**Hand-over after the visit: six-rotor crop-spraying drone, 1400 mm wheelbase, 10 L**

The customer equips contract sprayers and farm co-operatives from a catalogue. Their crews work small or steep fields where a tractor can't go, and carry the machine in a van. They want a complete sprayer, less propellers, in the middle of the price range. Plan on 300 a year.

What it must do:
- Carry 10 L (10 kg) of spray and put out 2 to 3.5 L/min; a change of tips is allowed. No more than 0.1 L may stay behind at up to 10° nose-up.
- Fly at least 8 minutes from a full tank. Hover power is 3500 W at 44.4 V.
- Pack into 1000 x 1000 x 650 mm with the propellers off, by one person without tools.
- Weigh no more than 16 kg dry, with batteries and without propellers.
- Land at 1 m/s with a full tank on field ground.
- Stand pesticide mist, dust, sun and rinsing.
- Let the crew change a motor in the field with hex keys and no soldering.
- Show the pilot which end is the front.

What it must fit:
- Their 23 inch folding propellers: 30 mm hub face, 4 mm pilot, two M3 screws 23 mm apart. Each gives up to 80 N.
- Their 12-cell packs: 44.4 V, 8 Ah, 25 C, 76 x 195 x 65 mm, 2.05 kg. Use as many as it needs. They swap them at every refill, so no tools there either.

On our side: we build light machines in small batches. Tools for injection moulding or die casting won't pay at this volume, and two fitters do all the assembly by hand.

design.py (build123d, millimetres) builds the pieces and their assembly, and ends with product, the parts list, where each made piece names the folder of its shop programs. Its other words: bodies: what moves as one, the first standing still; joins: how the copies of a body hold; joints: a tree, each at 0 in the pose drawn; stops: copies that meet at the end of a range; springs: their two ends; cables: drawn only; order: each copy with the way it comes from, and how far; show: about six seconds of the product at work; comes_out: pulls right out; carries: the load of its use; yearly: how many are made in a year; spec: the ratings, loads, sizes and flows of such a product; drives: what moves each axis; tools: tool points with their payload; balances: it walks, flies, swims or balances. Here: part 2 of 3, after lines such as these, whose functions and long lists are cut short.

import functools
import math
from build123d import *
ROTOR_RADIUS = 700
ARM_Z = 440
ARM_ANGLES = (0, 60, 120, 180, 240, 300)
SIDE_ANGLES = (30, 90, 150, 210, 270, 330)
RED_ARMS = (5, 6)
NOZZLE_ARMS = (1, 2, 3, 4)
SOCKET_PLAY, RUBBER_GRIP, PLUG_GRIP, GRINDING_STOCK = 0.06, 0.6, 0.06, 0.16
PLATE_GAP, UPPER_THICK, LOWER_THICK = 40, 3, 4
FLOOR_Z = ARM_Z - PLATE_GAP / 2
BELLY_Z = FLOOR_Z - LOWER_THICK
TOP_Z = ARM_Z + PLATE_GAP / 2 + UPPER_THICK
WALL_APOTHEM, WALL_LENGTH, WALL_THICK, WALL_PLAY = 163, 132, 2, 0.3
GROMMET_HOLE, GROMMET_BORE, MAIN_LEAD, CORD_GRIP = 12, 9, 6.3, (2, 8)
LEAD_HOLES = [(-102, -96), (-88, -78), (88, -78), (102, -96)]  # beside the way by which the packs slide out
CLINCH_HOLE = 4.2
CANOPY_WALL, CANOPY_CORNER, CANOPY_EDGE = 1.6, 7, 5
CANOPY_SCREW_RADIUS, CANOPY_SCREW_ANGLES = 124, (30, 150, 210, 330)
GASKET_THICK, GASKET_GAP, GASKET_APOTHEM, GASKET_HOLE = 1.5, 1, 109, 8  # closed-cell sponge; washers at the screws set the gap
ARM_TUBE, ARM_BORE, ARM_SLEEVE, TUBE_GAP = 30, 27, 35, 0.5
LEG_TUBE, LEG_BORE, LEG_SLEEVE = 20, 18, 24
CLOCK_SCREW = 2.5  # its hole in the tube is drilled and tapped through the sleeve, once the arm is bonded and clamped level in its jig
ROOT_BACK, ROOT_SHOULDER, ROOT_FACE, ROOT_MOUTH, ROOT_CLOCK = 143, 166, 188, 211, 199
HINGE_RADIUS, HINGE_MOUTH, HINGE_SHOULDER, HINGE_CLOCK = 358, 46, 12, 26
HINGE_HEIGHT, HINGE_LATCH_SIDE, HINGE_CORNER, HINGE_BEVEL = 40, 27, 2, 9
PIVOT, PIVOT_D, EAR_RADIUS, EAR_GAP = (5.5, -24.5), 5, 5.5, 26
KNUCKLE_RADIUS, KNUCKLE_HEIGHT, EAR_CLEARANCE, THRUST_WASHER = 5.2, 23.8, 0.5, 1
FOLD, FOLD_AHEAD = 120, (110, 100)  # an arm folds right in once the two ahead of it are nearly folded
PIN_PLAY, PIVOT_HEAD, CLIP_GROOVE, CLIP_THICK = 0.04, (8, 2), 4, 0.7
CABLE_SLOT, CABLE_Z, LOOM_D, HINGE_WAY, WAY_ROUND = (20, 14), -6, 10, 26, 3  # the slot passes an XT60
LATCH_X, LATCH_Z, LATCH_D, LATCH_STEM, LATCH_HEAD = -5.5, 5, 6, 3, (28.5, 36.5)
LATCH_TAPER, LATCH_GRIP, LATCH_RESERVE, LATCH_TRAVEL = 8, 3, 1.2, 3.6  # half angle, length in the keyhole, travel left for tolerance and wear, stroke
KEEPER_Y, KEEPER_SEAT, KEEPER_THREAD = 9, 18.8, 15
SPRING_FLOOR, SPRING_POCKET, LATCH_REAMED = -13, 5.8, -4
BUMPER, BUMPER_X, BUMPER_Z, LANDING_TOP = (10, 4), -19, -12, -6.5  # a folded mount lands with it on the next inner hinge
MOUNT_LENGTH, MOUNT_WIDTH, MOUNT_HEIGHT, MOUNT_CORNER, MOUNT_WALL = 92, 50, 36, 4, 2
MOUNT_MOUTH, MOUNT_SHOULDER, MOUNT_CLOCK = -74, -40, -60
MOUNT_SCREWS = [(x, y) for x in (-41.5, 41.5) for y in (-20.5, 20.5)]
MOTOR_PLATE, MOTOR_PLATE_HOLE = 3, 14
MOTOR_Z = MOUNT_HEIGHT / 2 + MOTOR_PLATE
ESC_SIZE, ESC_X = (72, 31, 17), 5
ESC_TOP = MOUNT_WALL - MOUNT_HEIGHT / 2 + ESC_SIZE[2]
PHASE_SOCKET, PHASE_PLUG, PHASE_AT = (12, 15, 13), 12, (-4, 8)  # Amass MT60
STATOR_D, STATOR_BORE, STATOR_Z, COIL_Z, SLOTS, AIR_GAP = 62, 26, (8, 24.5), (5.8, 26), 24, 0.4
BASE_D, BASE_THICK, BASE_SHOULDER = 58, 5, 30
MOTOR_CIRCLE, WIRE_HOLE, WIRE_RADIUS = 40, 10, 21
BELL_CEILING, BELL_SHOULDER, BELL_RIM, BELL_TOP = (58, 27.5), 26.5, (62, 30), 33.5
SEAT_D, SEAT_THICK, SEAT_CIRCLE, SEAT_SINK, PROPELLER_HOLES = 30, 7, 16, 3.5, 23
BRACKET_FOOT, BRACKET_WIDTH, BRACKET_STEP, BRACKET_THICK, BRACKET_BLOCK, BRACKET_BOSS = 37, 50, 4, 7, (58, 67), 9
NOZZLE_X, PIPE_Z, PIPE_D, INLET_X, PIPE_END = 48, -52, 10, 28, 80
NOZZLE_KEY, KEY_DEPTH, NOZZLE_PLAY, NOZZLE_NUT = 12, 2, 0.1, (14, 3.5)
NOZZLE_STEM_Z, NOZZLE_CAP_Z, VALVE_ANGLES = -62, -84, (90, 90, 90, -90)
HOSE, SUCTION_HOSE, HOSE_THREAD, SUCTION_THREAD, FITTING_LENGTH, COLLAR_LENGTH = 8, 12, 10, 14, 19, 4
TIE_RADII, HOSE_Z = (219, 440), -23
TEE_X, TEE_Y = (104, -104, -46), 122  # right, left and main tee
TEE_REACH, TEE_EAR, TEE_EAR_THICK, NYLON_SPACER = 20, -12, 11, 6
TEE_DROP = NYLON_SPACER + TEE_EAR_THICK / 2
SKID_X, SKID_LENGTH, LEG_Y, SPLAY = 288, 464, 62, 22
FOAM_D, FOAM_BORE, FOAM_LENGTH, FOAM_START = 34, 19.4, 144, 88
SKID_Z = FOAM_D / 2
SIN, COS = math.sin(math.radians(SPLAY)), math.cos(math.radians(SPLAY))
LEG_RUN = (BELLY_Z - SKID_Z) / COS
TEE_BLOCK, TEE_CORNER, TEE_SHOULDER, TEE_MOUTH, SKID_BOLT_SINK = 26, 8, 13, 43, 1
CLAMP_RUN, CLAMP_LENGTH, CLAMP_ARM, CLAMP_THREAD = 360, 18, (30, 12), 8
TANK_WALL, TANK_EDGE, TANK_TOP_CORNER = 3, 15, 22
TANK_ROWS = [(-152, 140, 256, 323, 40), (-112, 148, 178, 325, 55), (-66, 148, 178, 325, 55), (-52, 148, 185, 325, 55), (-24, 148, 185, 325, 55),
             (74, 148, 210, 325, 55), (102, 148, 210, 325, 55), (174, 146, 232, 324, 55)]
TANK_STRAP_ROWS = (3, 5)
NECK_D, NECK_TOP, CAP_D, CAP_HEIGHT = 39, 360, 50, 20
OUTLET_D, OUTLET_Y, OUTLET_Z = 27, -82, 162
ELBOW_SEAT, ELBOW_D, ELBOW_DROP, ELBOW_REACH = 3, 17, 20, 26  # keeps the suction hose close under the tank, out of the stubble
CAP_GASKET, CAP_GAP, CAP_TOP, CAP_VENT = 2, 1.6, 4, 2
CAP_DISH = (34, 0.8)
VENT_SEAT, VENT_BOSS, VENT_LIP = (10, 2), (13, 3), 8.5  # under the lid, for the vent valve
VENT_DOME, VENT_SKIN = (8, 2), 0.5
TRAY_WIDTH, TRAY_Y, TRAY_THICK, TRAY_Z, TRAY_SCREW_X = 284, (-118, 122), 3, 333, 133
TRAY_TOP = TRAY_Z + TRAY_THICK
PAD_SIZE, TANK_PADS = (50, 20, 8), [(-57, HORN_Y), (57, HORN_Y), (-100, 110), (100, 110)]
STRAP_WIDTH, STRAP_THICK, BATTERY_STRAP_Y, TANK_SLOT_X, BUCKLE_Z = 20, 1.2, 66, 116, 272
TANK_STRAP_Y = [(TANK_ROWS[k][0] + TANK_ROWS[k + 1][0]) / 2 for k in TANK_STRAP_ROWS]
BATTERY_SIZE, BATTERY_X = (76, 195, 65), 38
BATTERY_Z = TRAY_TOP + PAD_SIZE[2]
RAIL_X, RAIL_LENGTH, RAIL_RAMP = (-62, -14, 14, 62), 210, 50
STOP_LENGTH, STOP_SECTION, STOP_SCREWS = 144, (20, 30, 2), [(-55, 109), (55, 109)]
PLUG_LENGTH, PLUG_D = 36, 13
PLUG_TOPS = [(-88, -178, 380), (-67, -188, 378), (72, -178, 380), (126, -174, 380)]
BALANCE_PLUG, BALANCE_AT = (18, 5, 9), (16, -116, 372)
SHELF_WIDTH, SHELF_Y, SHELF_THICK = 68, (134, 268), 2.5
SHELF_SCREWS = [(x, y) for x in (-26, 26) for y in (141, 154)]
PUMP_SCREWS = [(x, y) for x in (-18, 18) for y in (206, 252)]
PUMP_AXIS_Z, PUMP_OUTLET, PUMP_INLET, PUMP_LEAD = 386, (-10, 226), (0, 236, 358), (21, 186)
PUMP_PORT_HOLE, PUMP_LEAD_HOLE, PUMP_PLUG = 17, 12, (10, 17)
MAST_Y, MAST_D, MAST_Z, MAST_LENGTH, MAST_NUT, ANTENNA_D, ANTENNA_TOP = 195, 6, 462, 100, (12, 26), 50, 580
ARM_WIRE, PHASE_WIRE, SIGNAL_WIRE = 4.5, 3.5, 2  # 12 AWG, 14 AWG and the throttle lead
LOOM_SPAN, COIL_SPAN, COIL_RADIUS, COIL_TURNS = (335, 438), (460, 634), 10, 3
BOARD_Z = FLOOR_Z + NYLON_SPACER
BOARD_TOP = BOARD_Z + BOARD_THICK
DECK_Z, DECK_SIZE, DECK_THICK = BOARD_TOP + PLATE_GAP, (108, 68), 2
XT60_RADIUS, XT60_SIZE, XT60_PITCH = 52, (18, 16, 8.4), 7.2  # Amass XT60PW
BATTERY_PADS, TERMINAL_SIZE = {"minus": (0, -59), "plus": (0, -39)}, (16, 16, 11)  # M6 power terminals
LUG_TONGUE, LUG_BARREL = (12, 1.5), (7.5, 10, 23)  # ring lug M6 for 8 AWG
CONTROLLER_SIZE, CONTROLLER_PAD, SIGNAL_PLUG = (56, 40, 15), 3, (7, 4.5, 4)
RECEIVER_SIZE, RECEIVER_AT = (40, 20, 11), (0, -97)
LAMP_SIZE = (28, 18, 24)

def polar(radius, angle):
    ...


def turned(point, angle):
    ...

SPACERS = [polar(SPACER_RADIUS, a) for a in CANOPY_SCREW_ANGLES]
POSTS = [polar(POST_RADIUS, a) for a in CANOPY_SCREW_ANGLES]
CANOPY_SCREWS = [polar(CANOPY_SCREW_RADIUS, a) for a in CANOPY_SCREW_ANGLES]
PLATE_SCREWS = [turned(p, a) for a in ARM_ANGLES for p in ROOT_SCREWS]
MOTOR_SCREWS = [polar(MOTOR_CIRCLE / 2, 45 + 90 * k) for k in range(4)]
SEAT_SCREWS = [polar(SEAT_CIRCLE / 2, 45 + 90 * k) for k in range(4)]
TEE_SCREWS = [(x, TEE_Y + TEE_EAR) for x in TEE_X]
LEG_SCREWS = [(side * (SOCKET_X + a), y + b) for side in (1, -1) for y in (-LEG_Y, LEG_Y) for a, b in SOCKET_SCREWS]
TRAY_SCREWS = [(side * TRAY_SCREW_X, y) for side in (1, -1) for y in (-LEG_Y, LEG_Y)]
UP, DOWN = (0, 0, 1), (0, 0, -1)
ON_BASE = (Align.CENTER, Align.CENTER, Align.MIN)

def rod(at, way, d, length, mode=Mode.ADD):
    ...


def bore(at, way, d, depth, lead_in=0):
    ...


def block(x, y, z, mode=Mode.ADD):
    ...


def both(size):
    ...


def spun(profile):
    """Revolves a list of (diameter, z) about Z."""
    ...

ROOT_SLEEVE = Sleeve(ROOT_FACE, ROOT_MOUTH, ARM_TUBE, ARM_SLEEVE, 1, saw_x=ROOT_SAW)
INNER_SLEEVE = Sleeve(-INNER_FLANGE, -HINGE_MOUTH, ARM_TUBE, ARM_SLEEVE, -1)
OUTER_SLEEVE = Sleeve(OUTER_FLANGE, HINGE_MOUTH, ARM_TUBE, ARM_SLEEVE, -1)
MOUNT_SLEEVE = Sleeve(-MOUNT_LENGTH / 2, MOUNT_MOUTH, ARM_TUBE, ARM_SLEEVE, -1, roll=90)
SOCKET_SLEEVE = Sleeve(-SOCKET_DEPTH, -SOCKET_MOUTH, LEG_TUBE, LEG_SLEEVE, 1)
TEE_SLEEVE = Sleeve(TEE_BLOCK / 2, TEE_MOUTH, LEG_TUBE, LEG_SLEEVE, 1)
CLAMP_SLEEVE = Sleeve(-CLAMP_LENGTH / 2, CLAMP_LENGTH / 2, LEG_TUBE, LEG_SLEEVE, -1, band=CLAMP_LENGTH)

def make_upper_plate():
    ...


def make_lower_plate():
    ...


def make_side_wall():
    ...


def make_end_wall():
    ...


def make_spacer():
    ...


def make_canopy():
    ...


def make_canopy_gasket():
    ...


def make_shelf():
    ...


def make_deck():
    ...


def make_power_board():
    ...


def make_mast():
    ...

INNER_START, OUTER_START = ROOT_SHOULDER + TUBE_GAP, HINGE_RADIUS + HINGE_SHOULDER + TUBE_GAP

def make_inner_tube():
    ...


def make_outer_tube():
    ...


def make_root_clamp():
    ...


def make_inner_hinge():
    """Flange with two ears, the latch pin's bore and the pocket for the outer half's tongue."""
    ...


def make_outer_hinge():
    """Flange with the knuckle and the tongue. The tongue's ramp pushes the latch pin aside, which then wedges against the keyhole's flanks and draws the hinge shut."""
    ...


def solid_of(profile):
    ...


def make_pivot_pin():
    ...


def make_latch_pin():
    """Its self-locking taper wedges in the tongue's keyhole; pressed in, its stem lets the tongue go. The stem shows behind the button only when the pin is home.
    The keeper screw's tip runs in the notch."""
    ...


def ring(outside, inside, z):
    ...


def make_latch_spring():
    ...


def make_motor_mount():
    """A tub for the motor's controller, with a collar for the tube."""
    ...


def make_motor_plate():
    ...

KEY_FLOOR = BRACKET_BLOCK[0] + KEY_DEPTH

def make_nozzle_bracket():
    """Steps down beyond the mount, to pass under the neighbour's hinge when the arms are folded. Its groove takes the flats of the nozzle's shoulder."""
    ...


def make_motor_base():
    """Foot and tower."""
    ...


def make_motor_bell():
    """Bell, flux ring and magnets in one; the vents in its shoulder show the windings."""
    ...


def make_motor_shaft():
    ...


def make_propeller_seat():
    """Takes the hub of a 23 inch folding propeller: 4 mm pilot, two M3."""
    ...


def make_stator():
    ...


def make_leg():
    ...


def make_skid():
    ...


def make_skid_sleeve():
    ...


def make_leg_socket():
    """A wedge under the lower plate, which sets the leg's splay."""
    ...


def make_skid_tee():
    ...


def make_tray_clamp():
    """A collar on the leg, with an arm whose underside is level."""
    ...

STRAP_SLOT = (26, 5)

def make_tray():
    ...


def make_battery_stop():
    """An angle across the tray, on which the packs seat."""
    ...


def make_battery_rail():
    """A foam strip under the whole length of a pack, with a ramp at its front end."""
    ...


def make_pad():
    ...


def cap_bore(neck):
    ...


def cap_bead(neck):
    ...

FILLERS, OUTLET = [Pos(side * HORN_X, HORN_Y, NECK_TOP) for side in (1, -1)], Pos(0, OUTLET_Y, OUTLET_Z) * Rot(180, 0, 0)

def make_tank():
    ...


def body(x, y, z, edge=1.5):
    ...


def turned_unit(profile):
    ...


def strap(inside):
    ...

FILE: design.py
def make_tank_strap(row):
    """Round the tank, over the tray's edges, down through its slots and across beneath it."""
    _, half, bottom, top, corner = TANK_ROWS[row]
    edge, slot, under = TRAY_WIDTH / 2, TANK_SLOT_X + STRAP_SLOT[1] / 2, TRAY_Z - STRAP_THICK
    side = [(half, bottom), (half, top - TANK_TOP_CORNER + 3), (edge, TRAY_TOP), (slot, TRAY_TOP), (TANK_SLOT_X - STRAP_SLOT[1] / 2 + STRAP_THICK, under)]
    with BuildSketch() as girth:
        Polygon(*side, *[(-x, z) for x, z in side[::-1]], align=None)
        fillet(girth.vertices().group_by(Axis.Y)[0], corner)
    return strap(girth.sketch)


def make_strap_buckle():
    """Cam buckle: a frame on the webbing, and its sprung lever."""
    with BuildPart() as buckle:
        add(body((0, 7), both(STRAP_WIDTH + 6), both(30)))
        add(body((4, 9), both(STRAP_WIDTH - 2), (-11, 7)))
    return buckle.part


def make_battery_strap():
    with BuildSketch() as girth:
        with Locations((0, TRAY_Z)):
            Rectangle(2 * BATTERY_X + BATTERY_SIZE[0], BATTERY_Z + BATTERY_SIZE[2] - TRAY_Z, align=(Align.CENTER, Align.MIN))
        fillet(girth.vertices().group_by(Axis.Y)[-1], 3)
    return strap(girth.sketch)


def neck_gasket(neck):
    return ring(cap_bore(neck), neck - 2 * TANK_WALL - 1, (CAP_GAP - CAP_GASKET, CAP_GAP))


def make_tank_cap():
    with BuildPart() as cap:
        spun([(CAP_VENT, CAP_GAP), (cap_bore(NECK_D), CAP_GAP), (cap_bore(NECK_D), 3 - CAP_HEIGHT), (CAP_D, 3 - CAP_HEIGHT), (CAP_D, 6 - CAP_HEIGHT), (CAP_D - 3, 7 - CAP_HEIGHT), (CAP_D - 3, CAP_TOP - 1), (CAP_D - 5, CAP_TOP),
              (CAP_DISH[0] + 2, CAP_TOP), (CAP_DISH[0], CAP_TOP - CAP_DISH[1]), (CAP_VENT, CAP_TOP - CAP_DISH[1])])
        with PolarLocations(CAP_D / 2 - 1.5, 18):
            with Locations((0, 0, -6)):
                Box(2, 2.5, 15)
        add(cap_bead(NECK_D))
        rod((0, 0, CAP_GAP), DOWN, *VENT_BOSS)
        bore((0, 0, CAP_GAP), DOWN, VENT_LIP, VENT_BOSS[1])
        bore((0, 0, CAP_GAP), DOWN, *VENT_SEAT)
    return cap.part


def make_vent_valve():
    """A slit dome that points into the tank: it lets air in as the pump draws, keeps the liquid in when the tank tilts, and blows off when the sun warms it."""
    # Its cross slit is a knife cut, which lies shut
    (seat, rim), (dome, rise) = VENT_SEAT, VENT_DOME
    outside, inside, foot = seat + RUBBER_GRIP, dome - 2 * VENT_SKIN, -VENT_BOSS[1]
    return turned_unit([(inside, 0), (outside, 0), (outside, -rim), (dome, -rim), (dome, foot), (0, foot - rise), (0, foot - rise + VENT_SKIN), (inside, foot + VENT_SKIN)])


def make_outlet_cap():
    """A strainer basket inside, a push-in port for 12 mm hose outside."""
    # The basket's six windows are closed by a moulded-in stainless screen of 100 mesh, 0.15 mm
    skirt = cap_bore(OUTLET_D)
    with BuildPart() as cap:
        spun([(0, -24), (19, -24), (19, CAP_GAP), (skirt, CAP_GAP), (skirt, -14), (skirt + 5, -14), (skirt + 5, CAP_TOP), (19, CAP_TOP), (19, 9), (SUCTION_HOSE, 9),
              (SUCTION_HOSE, 3), (9, 3), (9, 0), (17, 0), (17, -23), (0, -23)])
        with BuildSketch(Plane.XY.offset(-23)):
            with PolarLocations(9, 6):
                Rectangle(3, 6)
        extrude(amount=21, mode=Mode.SUBTRACT)
        add(cap_bead(OUTLET_D))
    return cap.part


def make_outlet_elbow():
    """Its stem plugs into the outlet cap's port; the hose leaves it rearward."""
    with BuildPart() as elbow:
        rod((0, 0, 0), UP, SUCTION_HOSE + PLUG_GRIP, ELBOW_DROP)
        rod((0, ELBOW_D / 2, ELBOW_DROP), (0, -1, 0), ELBOW_D, ELBOW_D / 2 + ELBOW_REACH)
        bore((0, 0, 0), UP, 9, ELBOW_DROP)
        bore((0, -ELBOW_REACH, ELBOW_DROP), (0, 1, 0), SUCTION_HOSE - 2, ELBOW_REACH + 6)
        bore((0, -ELBOW_REACH, ELBOW_DROP), (0, 1, 0), SUCTION_HOSE, 14)
    return elbow.part


def push_collar(hose):
    return turned_unit([(hose, 0), (hose + 3, 0), (hose + 3, 2), (hose + 6, 2), (hose + 6, COLLAR_LENGTH), (hose, COLLAR_LENGTH)])


def push_fitting(hose, stud):
    """Push-in fitting with a hexagon and a fine thread."""
    with BuildPart() as fitting:
        with BuildSketch():
            RegularPolygon((hose + 5) / 2, 6, major_radius=False)
        extrude(amount=6)
        spun([(0, -6), (stud, -6), (stud, 0), (hose + 4.5, 0), (hose + 4.5, FITTING_LENGTH), (0, FITTING_LENGTH)])
        bore((0, 0, FITTING_LENGTH), DOWN, hose, 14)
        bore((0, 0, FITTING_LENGTH), DOWN, hose - 2, 30)
    return fitting.part


def make_hose_tee():
    with BuildPart() as tee:
        for way in ((1, 0, 0), (-1, 0, 0), (0, 1, 0)):
            rod((0, 0, 0), way, 12, TEE_REACH)
            rod(Vector(way) * 8, way, 15, TEE_REACH - 8)
        block(both(7), (0, TEE_EAR), both(TEE_EAR_THICK - 1))
        rod((0, TEE_EAR, -TEE_EAR_THICK / 2), UP, 8, TEE_EAR_THICK)
        bore((0, TEE_EAR, -TEE_EAR_THICK / 2), UP, 3.2, TEE_EAR_THICK)
        bore((-TEE_REACH, 0, 0), (1, 0, 0), HOSE, 2 * TEE_REACH)
        bore((0, 0, 0), (0, 1, 0), HOSE - 0.1, TEE_REACH)
    return tee.part


def make_nozzle_body():
    """A tee on a 10 mm pipe, with a shoulder whose flats keep it from turning in the bracket."""
    with BuildPart() as nozzle:
        rod((INLET_X, 0, PIPE_Z), (1, 0, 0), 14, BRACKET_BLOCK[0] - INLET_X)
        rod((INLET_X, 0, PIPE_Z), (1, 0, 0), PIPE_D, PIPE_END - INLET_X)
        block((NOZZLE_X, KEY_FLOOR), both(15), [PIPE_Z + z for z in both(NOZZLE_KEY)])
        rod((NOZZLE_X, 0, PIPE_Z + 11), DOWN, 19, PIPE_Z + 11 - NOZZLE_STEM_Z)
        bore((INLET_X, 0, PIPE_Z), (1, 0, 0), 10, 7)
        bore((INLET_X, 0, PIPE_Z), (1, 0, 0), 6, PIPE_END - INLET_X)
        bore((NOZZLE_X, 0, PIPE_Z), DOWN, 5, 50)
    return nozzle.part


def make_drip_valve():
    """The nozzle's stem, which swivels, with the anti-drip diaphragm at its side."""
    length = NOZZLE_STEM_Z - NOZZLE_CAP_Z + 8
    with BuildPart() as valve:
        rod((0, 0, 0), DOWN, 19, length)
        rod((0, 0, -10), (1, 0, 0), 15, 24)
        with Locations(Plane((22, 0, -10), z_dir=(1, 0, 0))):
            Cylinder(10.5, 9, align=ON_BASE)
            with Locations((0, 0, 9)):
                Cone(10.5, 5, 11, align=ON_BASE)
            with PolarLocations(10.4, 8):
                Box(1.6, 1.6, 9, align=ON_BASE)
        bore((0, 0, 0), DOWN, 5, length)
    return valve.part


def make_nozzle_cap():
    """Winged and ribbed cap with a 110 degree flat-fan tip."""
    with BuildPart() as cap:
        spun([(19, 0), (27, 0), (27, -10), (22, -15), (12, -15), (12, -20), (7, -23), (1.2, -23), (5, -15), (5, -8), (19, -8)])
        with Locations((0, 0, -8)):
            with GridLocations(1, 31, 1, 2):
                Box(2.5, 6, 12)
        add([ring(28.6, 26, (z - 1.5, z)) for z in (0, -4, -8)])
        block(both(14), both(1), (-24, -21.5), Mode.SUBTRACT)
    return cap.part


def make_end_cap():
    return turned_unit([(0, 0), (PIPE_D, 0), (PIPE_D, -9), (16, -9), (16, 3), (13, 5), (0, 5)])


def make_nozzle_nut():
    with BuildPart() as nut:
        with BuildSketch():
            RegularPolygon(NOZZLE_NUT[0] / 2, 6, major_radius=False)
            Circle(PIPE_D / 2, mode=Mode.SUBTRACT)
        extrude(amount=NOZZLE_NUT[1])
    return nut.part


def make_cable_tie():
    with BuildPart() as tie:
        for grow, mode in ((1, Mode.ADD), (0, Mode.SUBTRACT)):
            big, small = ARM_TUBE / 2 + grow, HOSE / 2 + grow
            lean = math.degrees(math.asin((big - small) / HOSE_Z))
            with BuildSketch(Plane.YZ):
                with BuildLine():
                    upper, lower = polar(big, lean), Vector(polar(small, lean)) + Vector(0, HOSE_Z)
                    ThreePointArc(upper, (0, big), (-upper[0], upper[1]))
                    Line((-upper[0], upper[1]), (-lower.X, lower.Y))
                    ThreePointArc((-lower.X, lower.Y), (0, HOSE_Z - small), lower)
                    Line(lower, upper)
                make_face()
            extrude(amount=1.8, both=True, mode=mode)
    return tie.part


def make_pump():
    """Diaphragm head at the rear, eccentric housing, stator and controller ahead of it, on rubber feet."""
    shelf = BELLY_Z - SHELF_THICK
    with BuildPart() as pump:
        add(body(both(50), (198, 260), (PUMP_INLET[2], shelf - 4), 5))
        rod((0, 176, PUMP_AXIS_Z), (0, 1, 0), 46, 24)
        add(body((8, 30), (177, 200), (PUMP_AXIS_Z + 5, shelf - 6), 2))
        rod((0, 156, PUMP_AXIS_Z), (0, 1, 0), 35, 21)
        rod((*PUMP_OUTLET, shelf - 6), UP, PUMP_PORT_HOLE - 2, 12)
        for point in PUMP_SCREWS:
            rod((*point, shelf), DOWN, 9, 8)
            bore((*point, shelf), DOWN, 3, 9)
        for x, z in [(x, z) for x in (-17, 17) for z in (-19, 17)]:
            rod((x, 259, PUMP_AXIS_Z + z), (0, 1, 0), 6, 3)
        bore((*PUMP_OUTLET, shelf + 6), DOWN, 10, 7)
        bore((*PUMP_OUTLET, shelf + 6), DOWN, 6, 30)
        bore((*PUMP_LEAD, shelf - 6), DOWN, 8, 7)
        bore(PUMP_INLET, UP, SUCTION_THREAD, 8)
        bore(PUMP_INLET, UP, SUCTION_HOSE - 2, 16)
        bore((0, 156, PUMP_AXIS_Z), (0, 1, 0), 5.05, 40)
    return pump.part


def make_pump_rotor():
    with BuildPart() as rotor:
        spun([(0, 0), (38, 0), (42, 2), (42, 22), (36, 22), (36, 3), (5, 3), (5, 42.9), (0, 42.9)])
        with PolarLocations(11, 5):
            Cylinder(3.5, 8, mode=Mode.SUBTRACT)
    return rotor.part


def make_mast_base():
    height = MAST_Z - BELLY_Z
    collar, top = (height + z for z in MAST_NUT)
    with BuildPart() as base:
        spun([(0, 0), (24, 0), (24, 4), (13, 8), (13, collar), (10, collar), (10, top), (MAST_D - PIN_PLAY, top), (MAST_D - PIN_PLAY, height), (0, height)])
        bore((0, 0, 0), UP, 4, 10)
    return base.part


def make_antenna():
    """A puck with a raised rim and a lamp in its lid."""
    top = ANTENNA_TOP - MAST_Z - MAST_LENGTH
    with BuildPart() as antenna:
        spun([(0, top - 0.8), (ANTENNA_D - 10, top - 0.8), (ANTENNA_D - 9, top), (ANTENNA_D - 5, top), (ANTENNA_D - 2, top - 2), (ANTENNA_D, top - 5), (ANTENNA_D, top - 7.6), (ANTENNA_D - 1, top - 8),
              (ANTENNA_D, top - 8.4), (ANTENNA_D, top - 11), (ANTENNA_D - 4, top - 14), (14, top - 14), (11, -10), (MAST_D + 0.1, -10), (MAST_D + 0.1, 0), (0, 0)])
        rod((0, ANTENNA_D / 2 - 8, top), DOWN, 3, 1)
    return antenna.part


def make_lamp():
    with BuildPart() as lamp:
        add(body(both(LAMP_SIZE[0]), (-LAMP_SIZE[1], 0), both(LAMP_SIZE[2]), 2))
        rod((0, 1 - LAMP_SIZE[1], 0), (0, -1, 0), 10, 3)
        block(both(9), (-9, -5), (LAMP_SIZE[2] / 2 - 4, LAMP_SIZE[2] / 2), Mode.SUBTRACT)
    return lamp.part


def make_arm_socket():
    with BuildPart() as socket:
        block((0, XT60_SIZE[0]), both(XT60_SIZE[1]), (0, XT60_SIZE[2]))
        block((XT60_SIZE[0] - 8, XT60_SIZE[0]), both(XT60_SIZE[1] - 2), (1, XT60_SIZE[2] - 1), Mode.SUBTRACT)
    return socket.part


def make_arm_plug():
    with BuildPart() as plug:
        block((XT60_SIZE[0], XT60_SIZE[0] + 12), both(XT60_SIZE[1]), (0, XT60_SIZE[2]))
        block((XT60_SIZE[0] - 8, XT60_SIZE[0]), both(XT60_SIZE[1] - 2 + PLUG_GRIP), (1, XT60_SIZE[2] - 1))
    return plug.part


def phase_key(grip):
    """The keyed nose of the three-pole motor plug."""
    _, width, height = PHASE_SOCKET
    with BuildSketch(Plane.YZ) as nose:
        with Locations((0, height / 2)):
            Rectangle(width - 2 + grip, height - 2)
        chamfer(nose.vertices().group_by(Axis.Y)[-1], 3)
    return nose.sketch


def make_motor_controller():
    """A potted block with the socket for the motor's plug on top; supply and throttle leads are cast in at its inner end."""
    length, width, height = PHASE_SOCKET
    with BuildPart() as controller:
        add(body([ESC_X + x for x in both(ESC_SIZE[0])], both(ESC_SIZE[1]), (ESC_TOP - ESC_SIZE[2], ESC_TOP)))
        block((PHASE_AT[0] - length, PHASE_AT[0]), [PHASE_AT[1] + y for y in both(width)], (ESC_TOP - 2, ESC_TOP + height))
        extrude(Pos(*PHASE_AT, ESC_TOP) * phase_key(0), amount=-8, mode=Mode.SUBTRACT)
    return controller.part


def make_phase_plug():
    with BuildPart() as plug:
        block((0, PHASE_PLUG), both(PHASE_SOCKET[1]), (0.5, PHASE_SOCKET[2]))
        extrude(phase_key(PLUG_GRIP), amount=-8)
    return plug.part


def signal_key(grip):
    with BuildSketch() as nose:
        Rectangle(SIGNAL_PLUG[0] + grip, SIGNAL_PLUG[1])
        chamfer(nose.vertices().group_by(Axis.Y)[0], 1)
    return nose.sketch


def make_signal_plug():
    with BuildPart() as plug:
        extrude(signal_key(PLUG_GRIP), amount=SIGNAL_PLUG[2], both=True)
    return plug.part


def make_flight_controller():
    with BuildPart() as controller:
        add(body(both(CONTROLLER_SIZE[0]), both(CONTROLLER_SIZE[1]), (CONTROLLER_Z, CONTROLLER_Z + CONTROLLER_SIZE[2])))
        for port in PORTS.values():
            extrude(port * signal_key(0), amount=-SIGNAL_PLUG[2], mode=Mode.SUBTRACT)
    return controller.part


def make_pump_plug():
    across, length = PUMP_PLUG
    return turned_unit([(0, -6), (8, -6), (8, 0), (across, 0), (across, length - 4), (across - 3, length), (0, length)])


def make_battery_terminal():
    with BuildPart() as terminal:
        Box(*TERMINAL_SIZE, align=ON_BASE)
        bore((0, 0, TERMINAL_SIZE[2]), DOWN, 6, TERMINAL_SIZE[2] - 1)
    return terminal.part


def make_cable_lug():
    (width, thick), (barrel, start, end) = LUG_TONGUE, LUG_BARREL
    with BuildPart() as lug:
        rod((0, 0, 0), UP, width, thick)
        block((0, start + 2), both(barrel - 1), (0, thick))
        rod((start, 0, barrel / 2), (1, 0, 0), barrel, end - start)
        bore((0, 0, 0), UP, 6.4, thick)
    return lug.part


def make_battery_plug():
    return turned_unit([(0, 0), (8, 0), (PLUG_D - 2, -8), (PLUG_D, -12), (PLUG_D, 4 - PLUG_LENGTH), (PLUG_D - 3, -PLUG_LENGTH), (0, -PLUG_LENGTH)])


def make_grommet(panel):
    return turned_unit([(GROMMET_BORE, -1.5), (GROMMET_HOLE + 4, -1.5), (GROMMET_HOLE + 4, 0), (GROMMET_HOLE, 0), (GROMMET_HOLE, panel), (GROMMET_HOLE + 4, panel),
                        (GROMMET_HOLE + 4, panel + 1.5), (GROMMET_BORE, panel + 1.5)])


def make_cord_grip():
    """Snaps into the lower plate and pinches a battery lead."""
    below, above = CORD_GRIP
    return turned_unit([(MAIN_LEAD, -below), (GROMMET_HOLE + 3, -below), (GROMMET_HOLE + 3, 0), (GROMMET_HOLE, 0), (GROMMET_HOLE, LOWER_THICK), (GROMMET_HOLE + 1, LOWER_THICK),
                        (GROMMET_HOLE - 2, above), (MAIN_LEAD, above)])


def make_skid_plug():
    return turned_unit([(0, 3), (LEG_TUBE + 6, 3), (LEG_TUBE + 8, 2), (LEG_TUBE + 8, 0), (LEG_BORE + RUBBER_GRIP, 0), (LEG_BORE + RUBBER_GRIP, -11), (LEG_BORE - 1, -12),
                        (LEG_BORE - 5, -12), (LEG_BORE - 5, 0), (0, 0)])


def make_wire_bush():
    """Lines the hole through motor plate and motor base."""
    outside, inside = WIRE_HOLE + RUBBER_GRIP / 2, WIRE_HOLE - 1.8
    return turned_unit([(inside, -1), (outside + 3, -1), (outside + 3, 0), (outside, 0), (outside, MOTOR_PLATE + BASE_THICK), (inside, MOTOR_PLATE + BASE_THICK)])


def make_hinge_bush():
    """Grips the arm's sleeved leads, so that folding pulls on no plug; it is slit, and goes on after they are threaded."""
    with BuildPart() as bush:
        with BuildSketch(Plane.YZ):
            SlotOverall(*(size + RUBBER_GRIP / 2 for size in CABLE_SLOT))
            Circle(LOOM_D / 2, mode=Mode.SUBTRACT)
            Rectangle(CABLE_SLOT[0], 0.2, align=(Align.MIN, Align.CENTER), mode=Mode.SUBTRACT)
        extrude(amount=-HINGE_SHOULDER)
    return bush.part


# ======== Standard parts
def key_socket(top, across, depth):
    with BuildSketch(Plane.XY.offset(top)) as hexagon:
        RegularPolygon(across / 2, 6, major_radius=False)
    extrude(hexagon.sketch, amount=-depth, mode=Mode.SUBTRACT)


@functools.cache
def cap_screw(d, length):
    head, key = {3: (5.5, 2.5), 4: (7, 3)}[d]
    with BuildPart() as screw:
        spun([(0, -length), (d, -length), (d, 0), (head, 0), (head, d), (0, d)])
        key_socket(d, key, 0.55 * d)
    return screw.part


@functools.cache
def button_screw(d, length):
    head, key = {2.5: (4.7, 1.5), 3: (5.7, 2), 4: (7.6, 2.5), 6: (10.5, 4)}[d]
    with BuildPart() as screw:
        spun([(0, -length), (d, -length), (d, 0), (head, 0), (0.9 * head, 0.22 * d), (0.5 * head, 0.55 * d), (0, 0.55 * d)])
        key_socket(0.55 * d, key, 0.35 * d)
    return screw.part


def lock_nut(d):
    across, hexagon, height = {3: (5.5, 2.4, 4), 4: (7, 2.9, 5)}[d]
    with BuildPart() as nut:
        with BuildSketch():
            RegularPolygon(across / 2, 6, major_radius=False)
        extrude(amount=hexagon)
        rod((0, 0, 0), UP, across - 0.3, height)
        bore((0, 0, 0), UP, d, height)
    return nut.part


def e_clip():
    with BuildPart() as clip:
        add(ring(9, CLIP_GROOVE, (0, CLIP_THICK)))
        block((0, 5), both(3.3), (0, CLIP_THICK), Mode.SUBTRACT)
    return clip.part


# ======== Where everything stands
NUMBERS = range(1, 7)
ARMS = [Rot(0, 0, a) * Pos(0, 0, ARM_Z) for a in ARM_ANGLES]
HINGES = [arm * Pos(HINGE_RADIUS, 0, 0) for arm in ARMS]
MOUNTS = [arm * Pos(ROTOR_RADIUS, 0, 0) for arm in ARMS]
MOTORS = [mount * Pos(0, 0, MOTOR_Z) for mount in MOUNTS]
NOZZLES = [MOUNTS[k - 1] for k in NOZZLE_ARMS]
BLACK = len(ARMS) - len(RED_ARMS)
FLIP = Rot(180, 0, 0)
LEGS = [Plane((side * SKID_X, y, SKID_Z), x_dir=(-side * SIN, 0, COS), z_dir=(0, -side, 0)).location for side in (1, -1) for y in (-LEG_Y, LEG_Y)]
WALLS = {a: Plane((*polar(WALL_APOTHEM - WALL_THICK / 2, a), ARM_Z), x_dir=(*polar(1, a + 90), 0), z_dir=(*polar(1, a), 0)).location for a in SIDE_ANGLES}
SKID_ENDS = [(side * SKID_X, end) for side in (1, -1) for end in (-1, 1)]
TEES = [Pos(x, TEE_Y, BELLY_Z - TEE_DROP) for x in TEE_X]
TEE_PORTS = [(1, 0, 0), (-1, 0, 0), (0, 1, 0)]
SHELF_Z = BELLY_Z - SHELF_THICK
CONTROLLER_Z = DECK_Z + DECK_THICK + CONTROLLER_PAD
SIGNAL_Z, TERMINAL_TOP = CONTROLLER_Z + CONTROLLER_SIZE[2] / 2, BOARD_TOP + TERMINAL_SIZE[2]
BACK, FRONT, LEFT, RIGHT = (0, 1, 0), (0, -1, 0), (-1, 0, 0), (1, 0, 0)
SOCKETS = {1: (0, RIGHT), 2: (20, BACK), 3: (-20, BACK), 4: (0, LEFT), 5: (-20, FRONT), 6: (20, FRONT), "pump": (10, BACK), "supply": (0, BACK), "antenna": (-10, BACK), "receiver": (10, FRONT), "lamp": (0, FRONT)}
PORTS = {name: Plane((x + way[0] * CONTROLLER_SIZE[0] / 2, way[1] * CONTROLLER_SIZE[1] / 2, SIGNAL_Z), x_dir=(-way[1], way[0], 0), z_dir=way).location for name, (x, way) in SOCKETS.items()}
MAIN_POLES = [("plus", LEFT), ("minus", LEFT), ("plus", RIGHT), ("minus", RIGHT)]
LUGS = [Plane((*BATTERY_PADS[pole], TERMINAL_TOP + LUG_TONGUE[1] * (way == RIGHT)), x_dir=way, z_dir=UP).location for pole, way in MAIN_POLES]


def facing(at, way):
    return Plane(at, z_dir=way).location


FITTINGS = [n * facing((INLET_X, 0, PIPE_Z), (-1, 0, 0)) for n in NOZZLES] + [Pos(*PUMP_OUTLET, SHELF_Z + 6)]

if __name__ == "__main__":
    side_wall, end_wall, spacer, pad = make_side_wall(), make_end_wall(), make_spacer(), make_pad()
    root_clamp, inner_tube, outer_tube, inner_hinge, outer_hinge = make_root_clamp(), make_inner_tube(), make_outer_tube(), make_inner_hinge(), make_outer_hinge()
    pivot_pin, latch_pin, latch_spring, mount, motor_plate = make_pivot_pin(), make_latch_pin(), make_latch_spring(), make_motor_mount(), make_motor_plate()
    base, bell, shaft, seat, stator = make_motor_base(), make_motor_bell(), make_motor_shaft(), make_propeller_seat(), make_stator()
    washer, clip, nut, stop_nut = ring(10, 5.3, (0, THRUST_WASHER)), e_clip(), lock_nut(3), lock_nut(4)
    esc, phase_plug, signal_plug, terminal, lug = make_motor_controller(), make_phase_plug(), make_signal_plug(), make_battery_terminal(), make_cable_lug()
    bumper = turned_unit(solid_of([(BUMPER[0], 0), (BUMPER[0] - 1.6, -BUMPER[1])]))
    bracket, nozzle, nozzle_cap, end_cap, fitting = make_nozzle_bracket(), make_nozzle_body(), make_nozzle_cap(), make_end_cap(), push_fitting(HOSE, HOSE_THREAD)
    drip_valve, collar, hose_tee, cable_tie, nozzle_nut = make_drip_valve(), push_collar(HOSE), make_hose_tee(), make_cable_tie(), make_nozzle_nut()
    leg, skid, sleeve, skid_plug = make_leg(), make_skid(), make_skid_sleeve(), make_skid_plug()
    leg_socket, skid_tee, tray_clamp = make_leg_socket(), make_skid_tee(), make_tray_clamp()
    tank_cap, buckle, battery_strap, battery_plug, rail = make_tank_cap(), make_strap_buckle(), make_battery_strap(), make_battery_plug(), make_battery_rail()
    balance_plug = body(both(BALANCE_PLUG[0]), both(BALANCE_PLUG[1]), (-BALANCE_PLUG[2], 0), 0.5)
    battery = body(both(BATTERY_SIZE[0]), both(BATTERY_SIZE[1]), (0, BATTERY_SIZE[2]), 3)
    arm_socket, arm_plug, cord_grip, lift = make_arm_socket(), make_arm_plug(), make_cord_grip(), ring(6, 3.2, (0, NYLON_SPACER))
    wire_bush, hinge_bush = make_wire_bush(), make_hinge_bush()
    canopy_washer, cap_gasket, vent_valve = ring(7, 3.2, (0, GASKET_GAP)), neck_gasket(NECK_D), make_vent_valve()
    clinch = turned_unit([(3, -0.9), (CLINCH_HOLE, -0.9), (CLINCH_HOLE, 0), (6.3, 0), (6.3, 1.5), (3, 1.5)])
    assembly = Compound(children=[
        Pos(0, 0, BELLY_Z) * make_lower_plate(),  # Lower plate-1
        Pos(0, 0, TOP_Z - UPPER_THICK) * make_upper_plate(),  # Upper plate-1
        *[WALLS[a] * side_wall for a in CANOPY_SCREW_ANGLES],  # Side wall
        *[WALLS[a] * end_wall for a in (90, 270)],  # End wall
        *[Pos(*p, FLOOR_Z) * spacer for p in SPACERS] + [Pos(*p, BOARD_TOP) * spacer for p in POSTS],  # Spacer
        *[Pos(*p, TOP_Z) * button_screw(3, 8) for p in PLATE_SCREWS + SPACERS],  # Upper screw
        *[Pos(*p, BELLY_Z) * FLIP * button_screw(3, 10) for p in PLATE_SCREWS + SPACERS],  # Lower screw
        *[Pos(*p, TOP_Z - UPPER_THICK) * FLIP * clinch for p in CANOPY_SCREWS],  # Press nut
        Pos(0, 0, TOP_Z) * make_canopy_gasket(),  # Canopy gasket-1
        *[Pos(*p, TOP_Z) * canopy_washer for p in CANOPY_SCREWS],  # Canopy washer
        Pos(0, 0, TOP_Z + GASKET_GAP) * make_canopy(),  # Canopy-1
        *[Pos(*p, TOP_Z + GASKET_GAP + CANOPY_WALL) * button_screw(3, 8) for p in CANOPY_SCREWS],  # Canopy screw
        *[arm * root_clamp for arm in ARMS[:BLACK]],  # Root clamp
        *[arm * root_clamp for arm in ARMS[BLACK:]],  # Red root clamp
        *[arm * Pos(INNER_START, 0, 0) * inner_tube for arm in ARMS],  # Inner tube
        *[h * inner_hinge for h in HINGES[:BLACK]],  # Inner hinge
        *[h * inner_hinge for h in HINGES[BLACK:]],  # Red inner hinge
        *[h * outer_hinge for h in HINGES[:BLACK]],  # Outer hinge
        *[h * outer_hinge for h in HINGES[BLACK:]],  # Red outer hinge
        *[h * Pos(*PIVOT, HINGE_HEIGHT / 2) * pivot_pin for h in HINGES],  # Pivot pin
        *[h * Pos(*PIVOT, z) * washer for h in HINGES for z in (-EAR_GAP / 2, KNUCKLE_HEIGHT / 2)],  # Thrust washer
        *[h * Pos(*PIVOT, -HINGE_HEIGHT / 2 - 0.25 - CLIP_THICK) * Rot(0, 0, 90) * clip for h in HINGES],  # Pivot clip
        *[h * Plane((LATCH_X, 0, LATCH_Z), x_dir=UP, z_dir=(0, 1, 0)).location * latch_pin for h in HINGES],  # Latch pin

        *[h * facing((LATCH_X, SPRING_FLOOR, LATCH_Z), (0, 1, 0)) * latch_spring for h in HINGES],  # Latch spring
        *[h * Pos(LATCH_X, KEEPER_Y, KEEPER_SEAT) * button_screw(3, 12) for h in HINGES],  # Keeper screw
        *[h * Pos(0, 0, CABLE_Z) * hinge_bush for h in HINGES],  # Hinge bush
        *[arm * Pos(OUTER_START, 0, 0) * outer_tube for arm in ARMS],  # Outer tube
        *[m * mount for m in MOUNTS],  # Motor mount
        *[m * facing((BUMPER_X, -MOUNT_WIDTH / 2, BUMPER_Z), BACK) * bumper for m in MOUNTS],  # Bumper
        *[at * s.screw * cap_screw(3, 10) for a, h, m in zip(ARMS, HINGES, MOUNTS) for at, s in ((a, ROOT_SLEEVE), (h, INNER_SLEEVE), (h, OUTER_SLEEVE), (m, MOUNT_SLEEVE))],  # Arm pinch screw
        *[arm * Pos(x, 0, ARM_SLEEVE / 2) * button_screw(CLOCK_SCREW, 4) for arm in ARMS for x in (ROOT_CLOCK, HINGE_RADIUS - HINGE_CLOCK, HINGE_RADIUS + HINGE_CLOCK, ROTOR_RADIUS + MOUNT_CLOCK)],  # Clock screw
        *[m * esc for m in MOUNTS],  # Motor controller
        *[m * Pos(*PHASE_AT, ESC_TOP) * phase_plug for m in MOUNTS],  # Phase plug
        *[m * Pos(0, 0, MOUNT_HEIGHT / 2) * motor_plate for m in MOUNTS],  # Motor plate
        *[m * Pos(*p, 0) * button_screw(3, 10) for m in MOTORS for p in MOUNT_SCREWS],  # Mount screw
        *[m * base for m in MOTORS],  # Motor base
        *[m * Pos(*p, -MOTOR_PLATE) * FLIP * button_screw(4, 8) for m in MOTORS for p in MOTOR_SCREWS],  # Motor screw
        *[m * Pos(-WIRE_RADIUS, 0, -MOTOR_PLATE) * wire_bush for m in MOTORS],  # Wire bush
        *[m * stator for m in MOTORS],  # Stator
        *[m * shaft for m in MOTORS],  # Motor shaft
        *[m * bell for m in MOTORS],  # Motor bell
        *[m * Pos(0, 0, BELL_TOP) * seat for m in MOTORS[0::2]],  # Black propeller seat
        *[m * Pos(0, 0, BELL_TOP) * seat for m in MOTORS[1::2]],  # Silver propeller seat
        *[m * Pos(*p, BELL_TOP + SEAT_THICK - SEAT_SINK) * cap_screw(3, 12) for m in MOTORS for p in SEAT_SCREWS],  # Seat screw
        *[n * bracket for n in NOZZLES],  # Nozzle bracket
        *[n * Pos(*p, -MOUNT_HEIGHT / 2 - BRACKET_THICK) * FLIP * button_screw(3, 12) for n in NOZZLES for p in MOUNT_SCREWS[2:]],  # Bracket screw
        *[n * nozzle for n in NOZZLES],  # Nozzle body
        *[n * Pos(NOZZLE_X, 0, NOZZLE_STEM_Z) * Rot(0, 0, a) * drip_valve for n, a in zip(NOZZLES, VALVE_ANGLES)],  # Drip valve
        *[n * Pos(NOZZLE_X, 0, NOZZLE_CAP_Z) * nozzle_cap for n in NOZZLES],  # Nozzle cap
        *[n * facing((BRACKET_BLOCK[1], 0, PIPE_Z), RIGHT) * nozzle_nut for n in NOZZLES],  # Nozzle nut
        *[n * facing((PIPE_END, 0, PIPE_Z), (1, 0, 0)) * end_cap for n in NOZZLES],  # End cap
        *[at * fitting for at in FITTINGS],  # Hose fitting
        *[at * Pos(0, 0, FITTING_LENGTH) * collar for at in FITTINGS],  # Fitting collar
        *[at * hose_tee for at in TEES],  # Hose tee
        *[at * facing(Vector(way) * TEE_REACH, way) * collar for at in TEES for way in TEE_PORTS],  # Tee collar
        *[Pos(*p, FLOOR_Z) * button_screw(3, 30) for p in TEE_SCREWS],  # Tee screw
        *[Pos(*p, BELLY_Z) * FLIP * lift for p in TEE_SCREWS],  # Tee spacer
        *[Pos(*p, BELLY_Z - TEE_DROP - TEE_EAR_THICK / 2) * FLIP * nut for p in TEE_SCREWS],  # Tee nut
        *[ARMS[k - 1] * Pos(r, 0, 0) * cable_tie for k in NOZZLE_ARMS for r in TIE_RADII],  # Cable tie
        *[at * Pos(LEG_RUN, 0, 0) * leg_socket for at in LEGS],  # Leg socket
        *[Pos(*p, FLOOR_Z) * button_screw(4, 10) for p in LEG_SCREWS],  # Socket screw
        *[at * Pos(TEE_SHOULDER, 0, 0) * leg for at in LEGS],  # Leg
        *[at * Pos(CLAMP_RUN, 0, 0) * tray_clamp for at in LEGS],  # Tray clamp
        *[at * skid_tee for at in LEGS],  # Skid tee
        *[at * Pos(x, 0, 0) * s.screw * cap_screw(3, 10) for at in LEGS for x, s in ((LEG_RUN, SOCKET_SLEEVE), (CLAMP_RUN, CLAMP_SLEEVE), (0, TEE_SLEEVE))],  # Leg pinch screw
        *[Plane((side * SKID_X, -SKID_LENGTH / 2, SKID_Z), x_dir=(0, 1, 0), z_dir=(side * COS, 0, SIN)).location * skid for side in (1, -1)],  # Skid
        *[at * facing((0, SKID_BOLT_SINK - TEE_BLOCK / 2, 0), (0, -1, 0)) * button_screw(3, 30) for at in LEGS],  # Skid bolt
        *[at * facing((0, TEE_BLOCK / 2, 0), (0, 1, 0)) * nut for at in LEGS],  # Skid nut
        *[Pos(x, end * FOAM_START, SKID_Z) * Rot(0, 0, end * 90) * sleeve for x, end in SKID_ENDS],  # Skid sleeve
        *[facing((x, end * SKID_LENGTH / 2, SKID_Z), (0, end, 0)) * skid_plug for x, end in SKID_ENDS],  # Skid plug
        Pos(0, 0, TRAY_Z) * make_tray(),  # Tray-1
        *[Pos(*p, TRAY_Z) * FLIP * button_screw(4, 10) for p in TRAY_SCREWS],  # Tray screw
        *[Pos(*p, TRAY_Z - PAD_SIZE[2]) * pad for p in TANK_PADS],  # Pad
        *[Pos(x, BATTERY_SIZE[1] / 2, TRAY_TOP) * rail for x in RAIL_X],  # Battery rail
        Pos(0, BATTERY_SIZE[1] / 2, TRAY_TOP) * make_battery_stop(),  # Battery stop-1
        *[Pos(*p, TRAY_Z) * FLIP * button_screw(4, 12) for p in STOP_SCREWS],  # Stop screw
        *[Pos(*p, TRAY_TOP + STOP_SECTION[2]) * stop_nut for p in STOP_SCREWS],  # Stop nut
        Pos(0, 0, 0) * make_tank(),  # Tank-1
        *[at * tank_cap for at in FILLERS],  # Tank cap
        *[at * cap_gasket for at in FILLERS],  # Cap gasket
        *[at * Pos(0, 0, CAP_GAP) * vent_valve for at in FILLERS],  # Vent valve
        OUTLET * make_outlet_cap(),  # Outlet cap-1
        OUTLET * neck_gasket(OUTLET_D),  # Outlet gasket-1
        OUTLET * Pos(0, 0, 9) * push_collar(SUCTION_HOSE),  # Outlet collar-1
        OUTLET * Pos(0, 0, ELBOW_SEAT) * make_outlet_elbow(),  # Outlet elbow-1
        Pos(0, TANK_STRAP_Y[0], 0) * make_tank_strap(TANK_STRAP_ROWS[0]),  # Tank strap-1
        Pos(0, TANK_STRAP_Y[1], 0) * make_tank_strap(TANK_STRAP_ROWS[1]),  # Rear tank strap-1
        *[Pos(TANK_ROWS[row][1] + STRAP_THICK, y, BUCKLE_Z) * buckle for row, y in zip(TANK_STRAP_ROWS, TANK_STRAP_Y)],  # Strap buckle
        *[Pos(side * BATTERY_X, 0, BATTERY_Z) * battery for side in (-1, 1)],  # Battery
        *[Pos(0, side * BATTERY_STRAP_Y, 0) * battery_strap for side in (-1, 1)],  # Battery strap
        *[Pos(*p) * battery_plug for p in PLUG_TOPS[0::2]],  # Red plug
        *[Pos(*p) * battery_plug for p in PLUG_TOPS[1::2]],  # Black plug
        *[Pos(side * BALANCE_AT[0], *BALANCE_AT[1:]) * balance_plug for side in (-1, 1)],  # Balance plug
        *[Pos(*p, BELLY_Z) * cord_grip for p in LEAD_HOLES],  # Cord grip
        WALLS[90] * make_grommet(WALL_THICK),  # Wall grommet-1
        Pos(0, 0, SHELF_Z) * make_shelf(),  # Shelf-1
        *[Pos(*p, FLOOR_Z) * button_screw(3, 12) for p in SHELF_SCREWS],  # Shelf screw
        *[Pos(*p, SHELF_Z) * FLIP * nut for p in SHELF_SCREWS],  # Shelf nut
        Pos(0, 0, 0) * make_pump(),  # Pump-1
        facing((0, 153, PUMP_AXIS_Z), (0, 1, 0)) * make_pump_rotor(),  # Pump rotor-1
        Pos(*PUMP_INLET) * FLIP * push_fitting(SUCTION_HOSE, SUCTION_THREAD),  # Suction hose fitting-1
        Pos(*PUMP_INLET) * FLIP * Pos(0, 0, FITTING_LENGTH) * push_collar(SUCTION_HOSE),  # Suction collar-1
        *[Pos(*p, BELLY_Z) * button_screw(3, 10) for p in PUMP_SCREWS],  # Pump screw
        Pos(*PUMP_LEAD, SHELF_Z - 6) * make_pump_plug(),  # Pump plug-1
        Pos(0, MAST_Y, BELLY_Z) * make_mast_base(),  # Mast base-1
        Pos(0, MAST_Y, MAST_Z) * ring(14, 10, MAST_NUT),  # Mast nut-1
        Pos(0, MAST_Y, SHELF_Z) * FLIP * button_screw(4, 10),  # Mast screw-1
        Pos(0, MAST_Y, MAST_Z) * Rot(0, -90, 0) * make_mast(),  # Mast-1
        Pos(0, MAST_Y, MAST_Z + MAST_LENGTH) * make_antenna(),  # Antenna-1
        Pos(0, -WALL_APOTHEM - WALL_THICK / 2, ARM_Z) * make_lamp(),  # Status lamp-1
        Pos(0, 0, BOARD_Z) * make_power_board(),  # Power board-1
        *[Pos(*p, FLOOR_Z) * lift for p in POSTS],  # Board lift
        *[Pos(*p, BELLY_Z) * FLIP * button_screw(3, 20) for p in POSTS],  # Board screw
        *[Rot(0, 0, a) * Pos(XT60_RADIUS, 0, BOARD_TOP) * arm_socket for a in ARM_ANGLES],  # Arm socket
        *[Rot(0, 0, a) * Pos(XT60_RADIUS, 0, BOARD_TOP) * arm_plug for a in ARM_ANGLES],  # Arm plug
        *[Pos(*p, BOARD_TOP) * terminal for p in BATTERY_PADS.values()],  # Battery terminal
        *[at * lug for at in LUGS],  # Cable lug
        *[Pos(*p, TERMINAL_TOP + 2 * LUG_TONGUE[1]) * button_screw(6, 12) for p in BATTERY_PADS.values()],  # Terminal screw
        Pos(0, 0, DECK_Z) * make_deck(),  # Deck-1
        *[Pos(*p, DECK_Z + DECK_THICK) * button_screw(3, 8) for p in POSTS],  # Deck screw
        Pos(0, 0, DECK_Z + DECK_THICK) * body(both(50), both(34), (0, CONTROLLER_PAD), 0.5),  # Damping pad-1
        Pos(0, 0, 0) * make_flight_controller(),  # Flight controller-1
        *[at * signal_plug for at in PORTS.values()],  # Signal plug
        Pos(*RECEIVER_AT, TOP_Z) * body(both(RECEIVER_SIZE[0]), both(RECEIVER_SIZE[1]), (0, RECEIVER_SIZE[2])),  # Receiver-1
    ])


# ======== Product
def copies(piece, k=1, each=1):
    """The copies of a piece that belong to the k-th arm or leg."""
    return [f"{piece}-{(k - 1) * each + n}" for n in range(1, each + 1)]


def coloured(piece, k):
    return f"Red {piece.lower()}-{k - BLACK}" if k in RED_ARMS else f"{piece}-{k}"


def seat_of(k):
    return f"{'Black' if k % 2 else 'Silver'} propeller seat-{(k + 1) // 2}"


def on_arm(k, x, y=0, z=0):
    return [*turned((x, y), ARM_ANGLES[k - 1]), ARM_Z + z]


def along_arm(k, x, y=0, z=0):
    return [*turned((x, y), ARM_ANGLES[k - 1]), z]


def made(folder, material, finish, **more):
    return {"folder": folder, "material": material, "finish": finish, **more}


def bought(name, finish, grams=None, **more):
    return {"bought": name, "finish": finish, **({"grams": grams} if grams else {}), **more}


def thread(male, d, pitch, start, end):
    return {"male": male, "d": d, "pitch": pitch, "from": list(start), "to": list(end)}


def put(names, way=None, travel=20, **more):
    return {"put": [names] if isinstance(names, str) else names, **({"from": list(way), "travel": travel} if way else {}), **more}


def nozzle_parts(k):
    names = ["Nozzle bracket", "Nozzle body", "Drip valve", "Nozzle cap", "Nozzle nut", "End cap", "Hose fitting", "Fitting collar"]
    return [f"{name}-{k}" for name in names] + copies("Bracket screw", k, 2) + [f"Cable tie-{2 * k}"] if k in NOZZLE_ARMS else []


def arm_bodies(k):
    return {
        f"arm {k}": [coloured("Outer hinge", k), *[f"{name}-{k}" for name in ("Outer tube", "Motor mount", "Bumper", "Motor controller", "Phase plug", "Motor plate", "Motor base", "Stator", "Wire bush")],
                     *copies("Arm pinch screw", k, 4)[2:], *copies("Clock screw", k, 4)[2:], *copies("Mount screw", k, 4), *copies("Motor screw", k, 4), *nozzle_parts(k)],
        f"rotor {k}": [seat_of(k), f"Motor shaft-{k}", f"Motor bell-{k}", *copies("Seat screw", k, 4)],
        f"latch {k}": [f"Latch pin-{k}"],
    }


def arm_joints(k):
    ahead = {(k - 1 - n) % 6 + 1: angle for n, angle in enumerate(FOLD_AHEAD, 1)}
    return [
        {"name": f"latch {k}", "type": "slide", "on": "frame", "moves": f"latch {k}", "at": on_arm(k, HINGE_RADIUS + LATCH_X, HINGE_LATCH_SIDE, LATCH_Z), "axis": along_arm(k, 0, -1), "range": [0, LATCH_TRAVEL]},
        # The latch holds the arm open only; folded, it lies with its bumper against the next hinge, and the operator ties the arms for carrying
        {"name": f"fold {k}", "type": "hinge", "on": "frame", "moves": f"arm {k}", "at": on_arm(k, HINGE_RADIUS + PIVOT[0], PIVOT[1]), "axis": DOWN, "range": [0, FOLD],
         "after": {**{f"latch {n}": LATCH_TRAVEL for n in (k, *ahead)}, **{f"fold {n}": angle for n, angle in ahead.items()}}, "holds_by": [f"Latch pin-{k}", coloured("Outer hinge", k)]},
        {"name": f"rotor {k}", "type": "hinge", "on": f"arm {k}", "moves": f"rotor {k}", "at": on_arm(k, ROTOR_RADIUS, 0, MOTOR_Z), "axis": DOWN if k % 2 else UP},
    ]


def arm_joins(k):
    """Each tube end is bonded with epoxy and clamped in the levelling jig."""
    sleeves = [(coloured("Root clamp", k), "Inner"), (coloured("Inner hinge", k), "Inner"), (coloured("Outer hinge", k), "Outer"), (f"Motor mount-{k}", "Outer")]
    return [*[[sleeve, f"{end} tube-{k}", how] for sleeve, end in sleeves for how in ("clamp", "glue")],
            [f"Motor controller-{k}", f"Motor mount-{k}", "glue"],  # thermal tape
            [f"Bumper-{k}", f"Motor mount-{k}", "glue"], [f"Wire bush-{k}", f"Motor base-{k}", "press"], [f"Hinge bush-{k}", coloured("Inner hinge", k), "press"], [f"Arm socket-{k}", "Power board-1", "solder"],
            [f"Arm plug-{k}", f"Arm socket-{k}", "press"], [f"Phase plug-{k}", f"Motor controller-{k}", "press"]]  # plugs are held by their sprung contacts


def arm_order(k):
    out, back, latch_side, pivot_side = (along_arm(k, *way) for way in ((1, 0), (-1, 0), (0, 1), (0, -1)))
    pinch, clock = copies("Arm pinch screw", k, 4), copies("Clock screw", k, 4)
    spray = [put(f"Nozzle bracket-{k}", DOWN), put(copies("Bracket screw", k, 2), DOWN), put([f"Nozzle body-{k}", f"Drip valve-{k}", f"Nozzle cap-{k}"], back, 40), put(f"Nozzle nut-{k}", out),
             put(f"End cap-{k}", out), put([f"Hose fitting-{k}", f"Fitting collar-{k}"], back)] if k in NOZZLE_ARMS else []
    return [
        {"group": f"motor {k}", "steps": [put([f"{name}-{k}" for name in ("Motor base", "Stator", "Motor shaft", "Motor bell")]), put(seat_of(k), UP), put(copies("Seat screw", k, 4), UP),
                                          put(f"Motor plate-{k}", DOWN), put(copies("Motor screw", k, 4), DOWN), put(f"Wire bush-{k}", DOWN)]},
        {"group": f"outer arm {k}", "steps": [put(coloured("Outer hinge", k)), put(f"Outer tube-{k}", out, 45), put(f"Motor mount-{k}", out, 45), put(pinch[2], UP), put(pinch[3], pivot_side), put(clock[2:], UP),
                                              put(f"Bumper-{k}", pivot_side), put(f"Motor controller-{k}", UP, 45), put(f"Phase plug-{k}", path=[along_arm(k, 10), [0, 0, 30]]),
                                              put(f"@motor {k}", UP), put(copies("Mount screw", k, 4), UP), *spray]},
        {"group": f"whole arm {k}", "steps": [put(coloured("Root clamp", k)), put(f"Inner tube-{k}", out, 55), put(coloured("Inner hinge", k), out, 45), put(pinch[:2], UP), put(clock[:2], UP), put(f"Hinge bush-{k}", out),
                                              put(f"Latch spring-{k}", latch_side, 50), put(f"Latch pin-{k}", latch_side, 35), put(f"Keeper screw-{k}", UP, 25),
                                              put(f"@outer arm {k}", out, 30, aside={f"Latch pin-{k}": along_arm(k, 0, -LATCH_TRAVEL)}),
                                              put(copies("Thrust washer", k, 2), pivot_side), put(f"Pivot pin-{k}", UP, 50), put(f"Pivot clip-{k}", pivot_side)]},
    ]


def leg_order(k):
    down_leg, side = [(1 if k < 3 else -1) * SIN, 0, -COS], (0, -1 if k < 3 else 1, 0)
    return [{"group": f"leg {k}", "steps": [put(f"Leg socket-{k}"), put(f"Leg-{k}", down_leg, 50), put(f"Tray clamp-{k}", down_leg, 380), put(f"Skid tee-{k}", down_leg, 40),
                                            put(copies("Leg pinch screw", k, 3), side)]}, put(f"@leg {k}", DOWN), put(copies("Socket screw", k, 4), UP)]


def skid_order(n):
    side = 1 if n == 1 else -1
    return [put(f"Skid-{n}", (0, -1, 0), 330), put(copies("Skid bolt", n, 2), (side * COS, 0, SIN), 40), put(copies("Skid nut", n, 2), (-side * COS, 0, -SIN)),
            *[put(f"{name}-{2 * n - (end < 0)}", (0, end, 0), travel) for end in (-1, 1) for name, travel in (("Skid sleeve", 160), ("Skid plug", 20))]]


def cable(d, colour, *through):
    """through: (point, direction) on the frame, or (body, point, direction)."""
    return {"d": d, "finish": colour, "through": [[p[0] if len(p) > 2 else "frame", list(p[-2]), list(p[-1])] for p in through]}


RED, BLACK_WIRE, GREY, CLEAR_HOSE = "red rubber", "black rubber", "grey plastic", "clear"


def from_port(name):
    way = Vector(SOCKETS[name][1])
    return PORTS[name].position + way * SIGNAL_PLUG[2], way


def through_arm(k, phase):
    """From the root to the motor's controller. A lead is held in the hinge's bush and slides in the outer tube, where it lies in a loose coil with 70 mm of slack; the fold takes up 52."""
    out, (y, z) = along_arm(k, 1), polar(2.7, phase)
    steps, pitch = 4 * COIL_TURNS, (COIL_SPAN[1] - COIL_SPAN[0]) / COIL_TURNS
    coil = [(f"arm {k}", on_arm(k, COIL_SPAN[0] + pitch * n / 4, *polar(COIL_RADIUS, phase + 90 * n)), along_arm(k, pitch, *polar(2 * math.pi * COIL_RADIUS, phase + 90 * n + 90))) for n in range(1, steps)]
    straight = lambda x: (on_arm(k, x, y, CABLE_Z + z), out)
    return [straight(ROOT_BACK), straight(LOOM_SPAN[0]), straight(HINGE_RADIUS - 1), *[(f"arm {k}", *straight(x)) for x in (HINGE_RADIUS + HINGE_SHOULDER, LOOM_SPAN[1])], *coil,
            *[(f"arm {k}", *straight(ROTOR_RADIUS + x)) for x in (MOUNT_SHOULDER - 2, ESC_X - ESC_SIZE[0] / 2)]]


def hinge_sleeve(k):
    """Stiff spiral wrap round the three leads: it bows round the pivot at 25 mm of radius, and pushes them back into the tube as the arm opens."""
    at = lambda x: (on_arm(k, x, 0, CABLE_Z), along_arm(k, 1))
    return cable(LOOM_D, "black plastic", at(LOOM_SPAN[0]), at(HINGE_RADIUS - 1), *[(f"arm {k}", *at(x)) for x in (HINGE_RADIUS + HINGE_SHOULDER, LOOM_SPAN[1])])


def phase_lead(k, phase):
    """From the winding, in a loop over the controller that lets the motor plate lift 60 mm, to the plug."""
    across, high = polar(2.05, phase)
    level, lane = ESC_TOP + PHASE_SOCKET[2] / 2, PHASE_AT[1] - 25
    foot = Vector(turned((high, across), -35))
    path = [((-WIRE_RADIUS + foot.X, foot.Y, z), DOWN) for z in (MOTOR_Z + COIL_Z[0], MOUNT_HEIGHT / 2)]
    for x, y, sag, heading in ((-9, -8.5, 3.5, -35), (17, lane, 1, 0), (29.5, lane + 12.5, 0, 90), (17, PHASE_AT[1], 0, 180), (PHASE_AT[0] + PHASE_PLUG, PHASE_AT[1], 0, 180)):
        side = polar(across, heading + 90)
        path.append(((x + side[0], y + side[1], level + high - sag), (*polar(1, heading), 0)))
    return cable(PHASE_WIRE, BLACK_WIRE, *[(f"arm {k}", on_arm(k, ROTOR_RADIUS + x, y, z), along_arm(k, *way)) for (x, y, z), way in path])


def arm_cables(k):
    out = along_arm(k, 1)
    plug, plug_z = XT60_RADIUS + XT60_SIZE[0] + 12, BOARD_TOP + XT60_SIZE[2] / 2 - ARM_Z
    return [
        cable(ARM_WIRE, RED, (on_arm(k, plug, XT60_PITCH / 2, plug_z), out), *through_arm(k, -30)),
        cable(ARM_WIRE, BLACK_WIRE, (on_arm(k, plug, -XT60_PITCH / 2, plug_z), out), *through_arm(k, 210)),
        cable(SIGNAL_WIRE, GREY, from_port(k), (on_arm(k, 62, 0, SIGNAL_Z - ARM_Z - 2), out), (on_arm(k, 76, 0, 22), DOWN), (on_arm(k, 100, 0, 2), out), *through_arm(k, 90)),
        hinge_sleeve(k), *[phase_lead(k, phase) for phase in (90, 210, 330)],
    ]
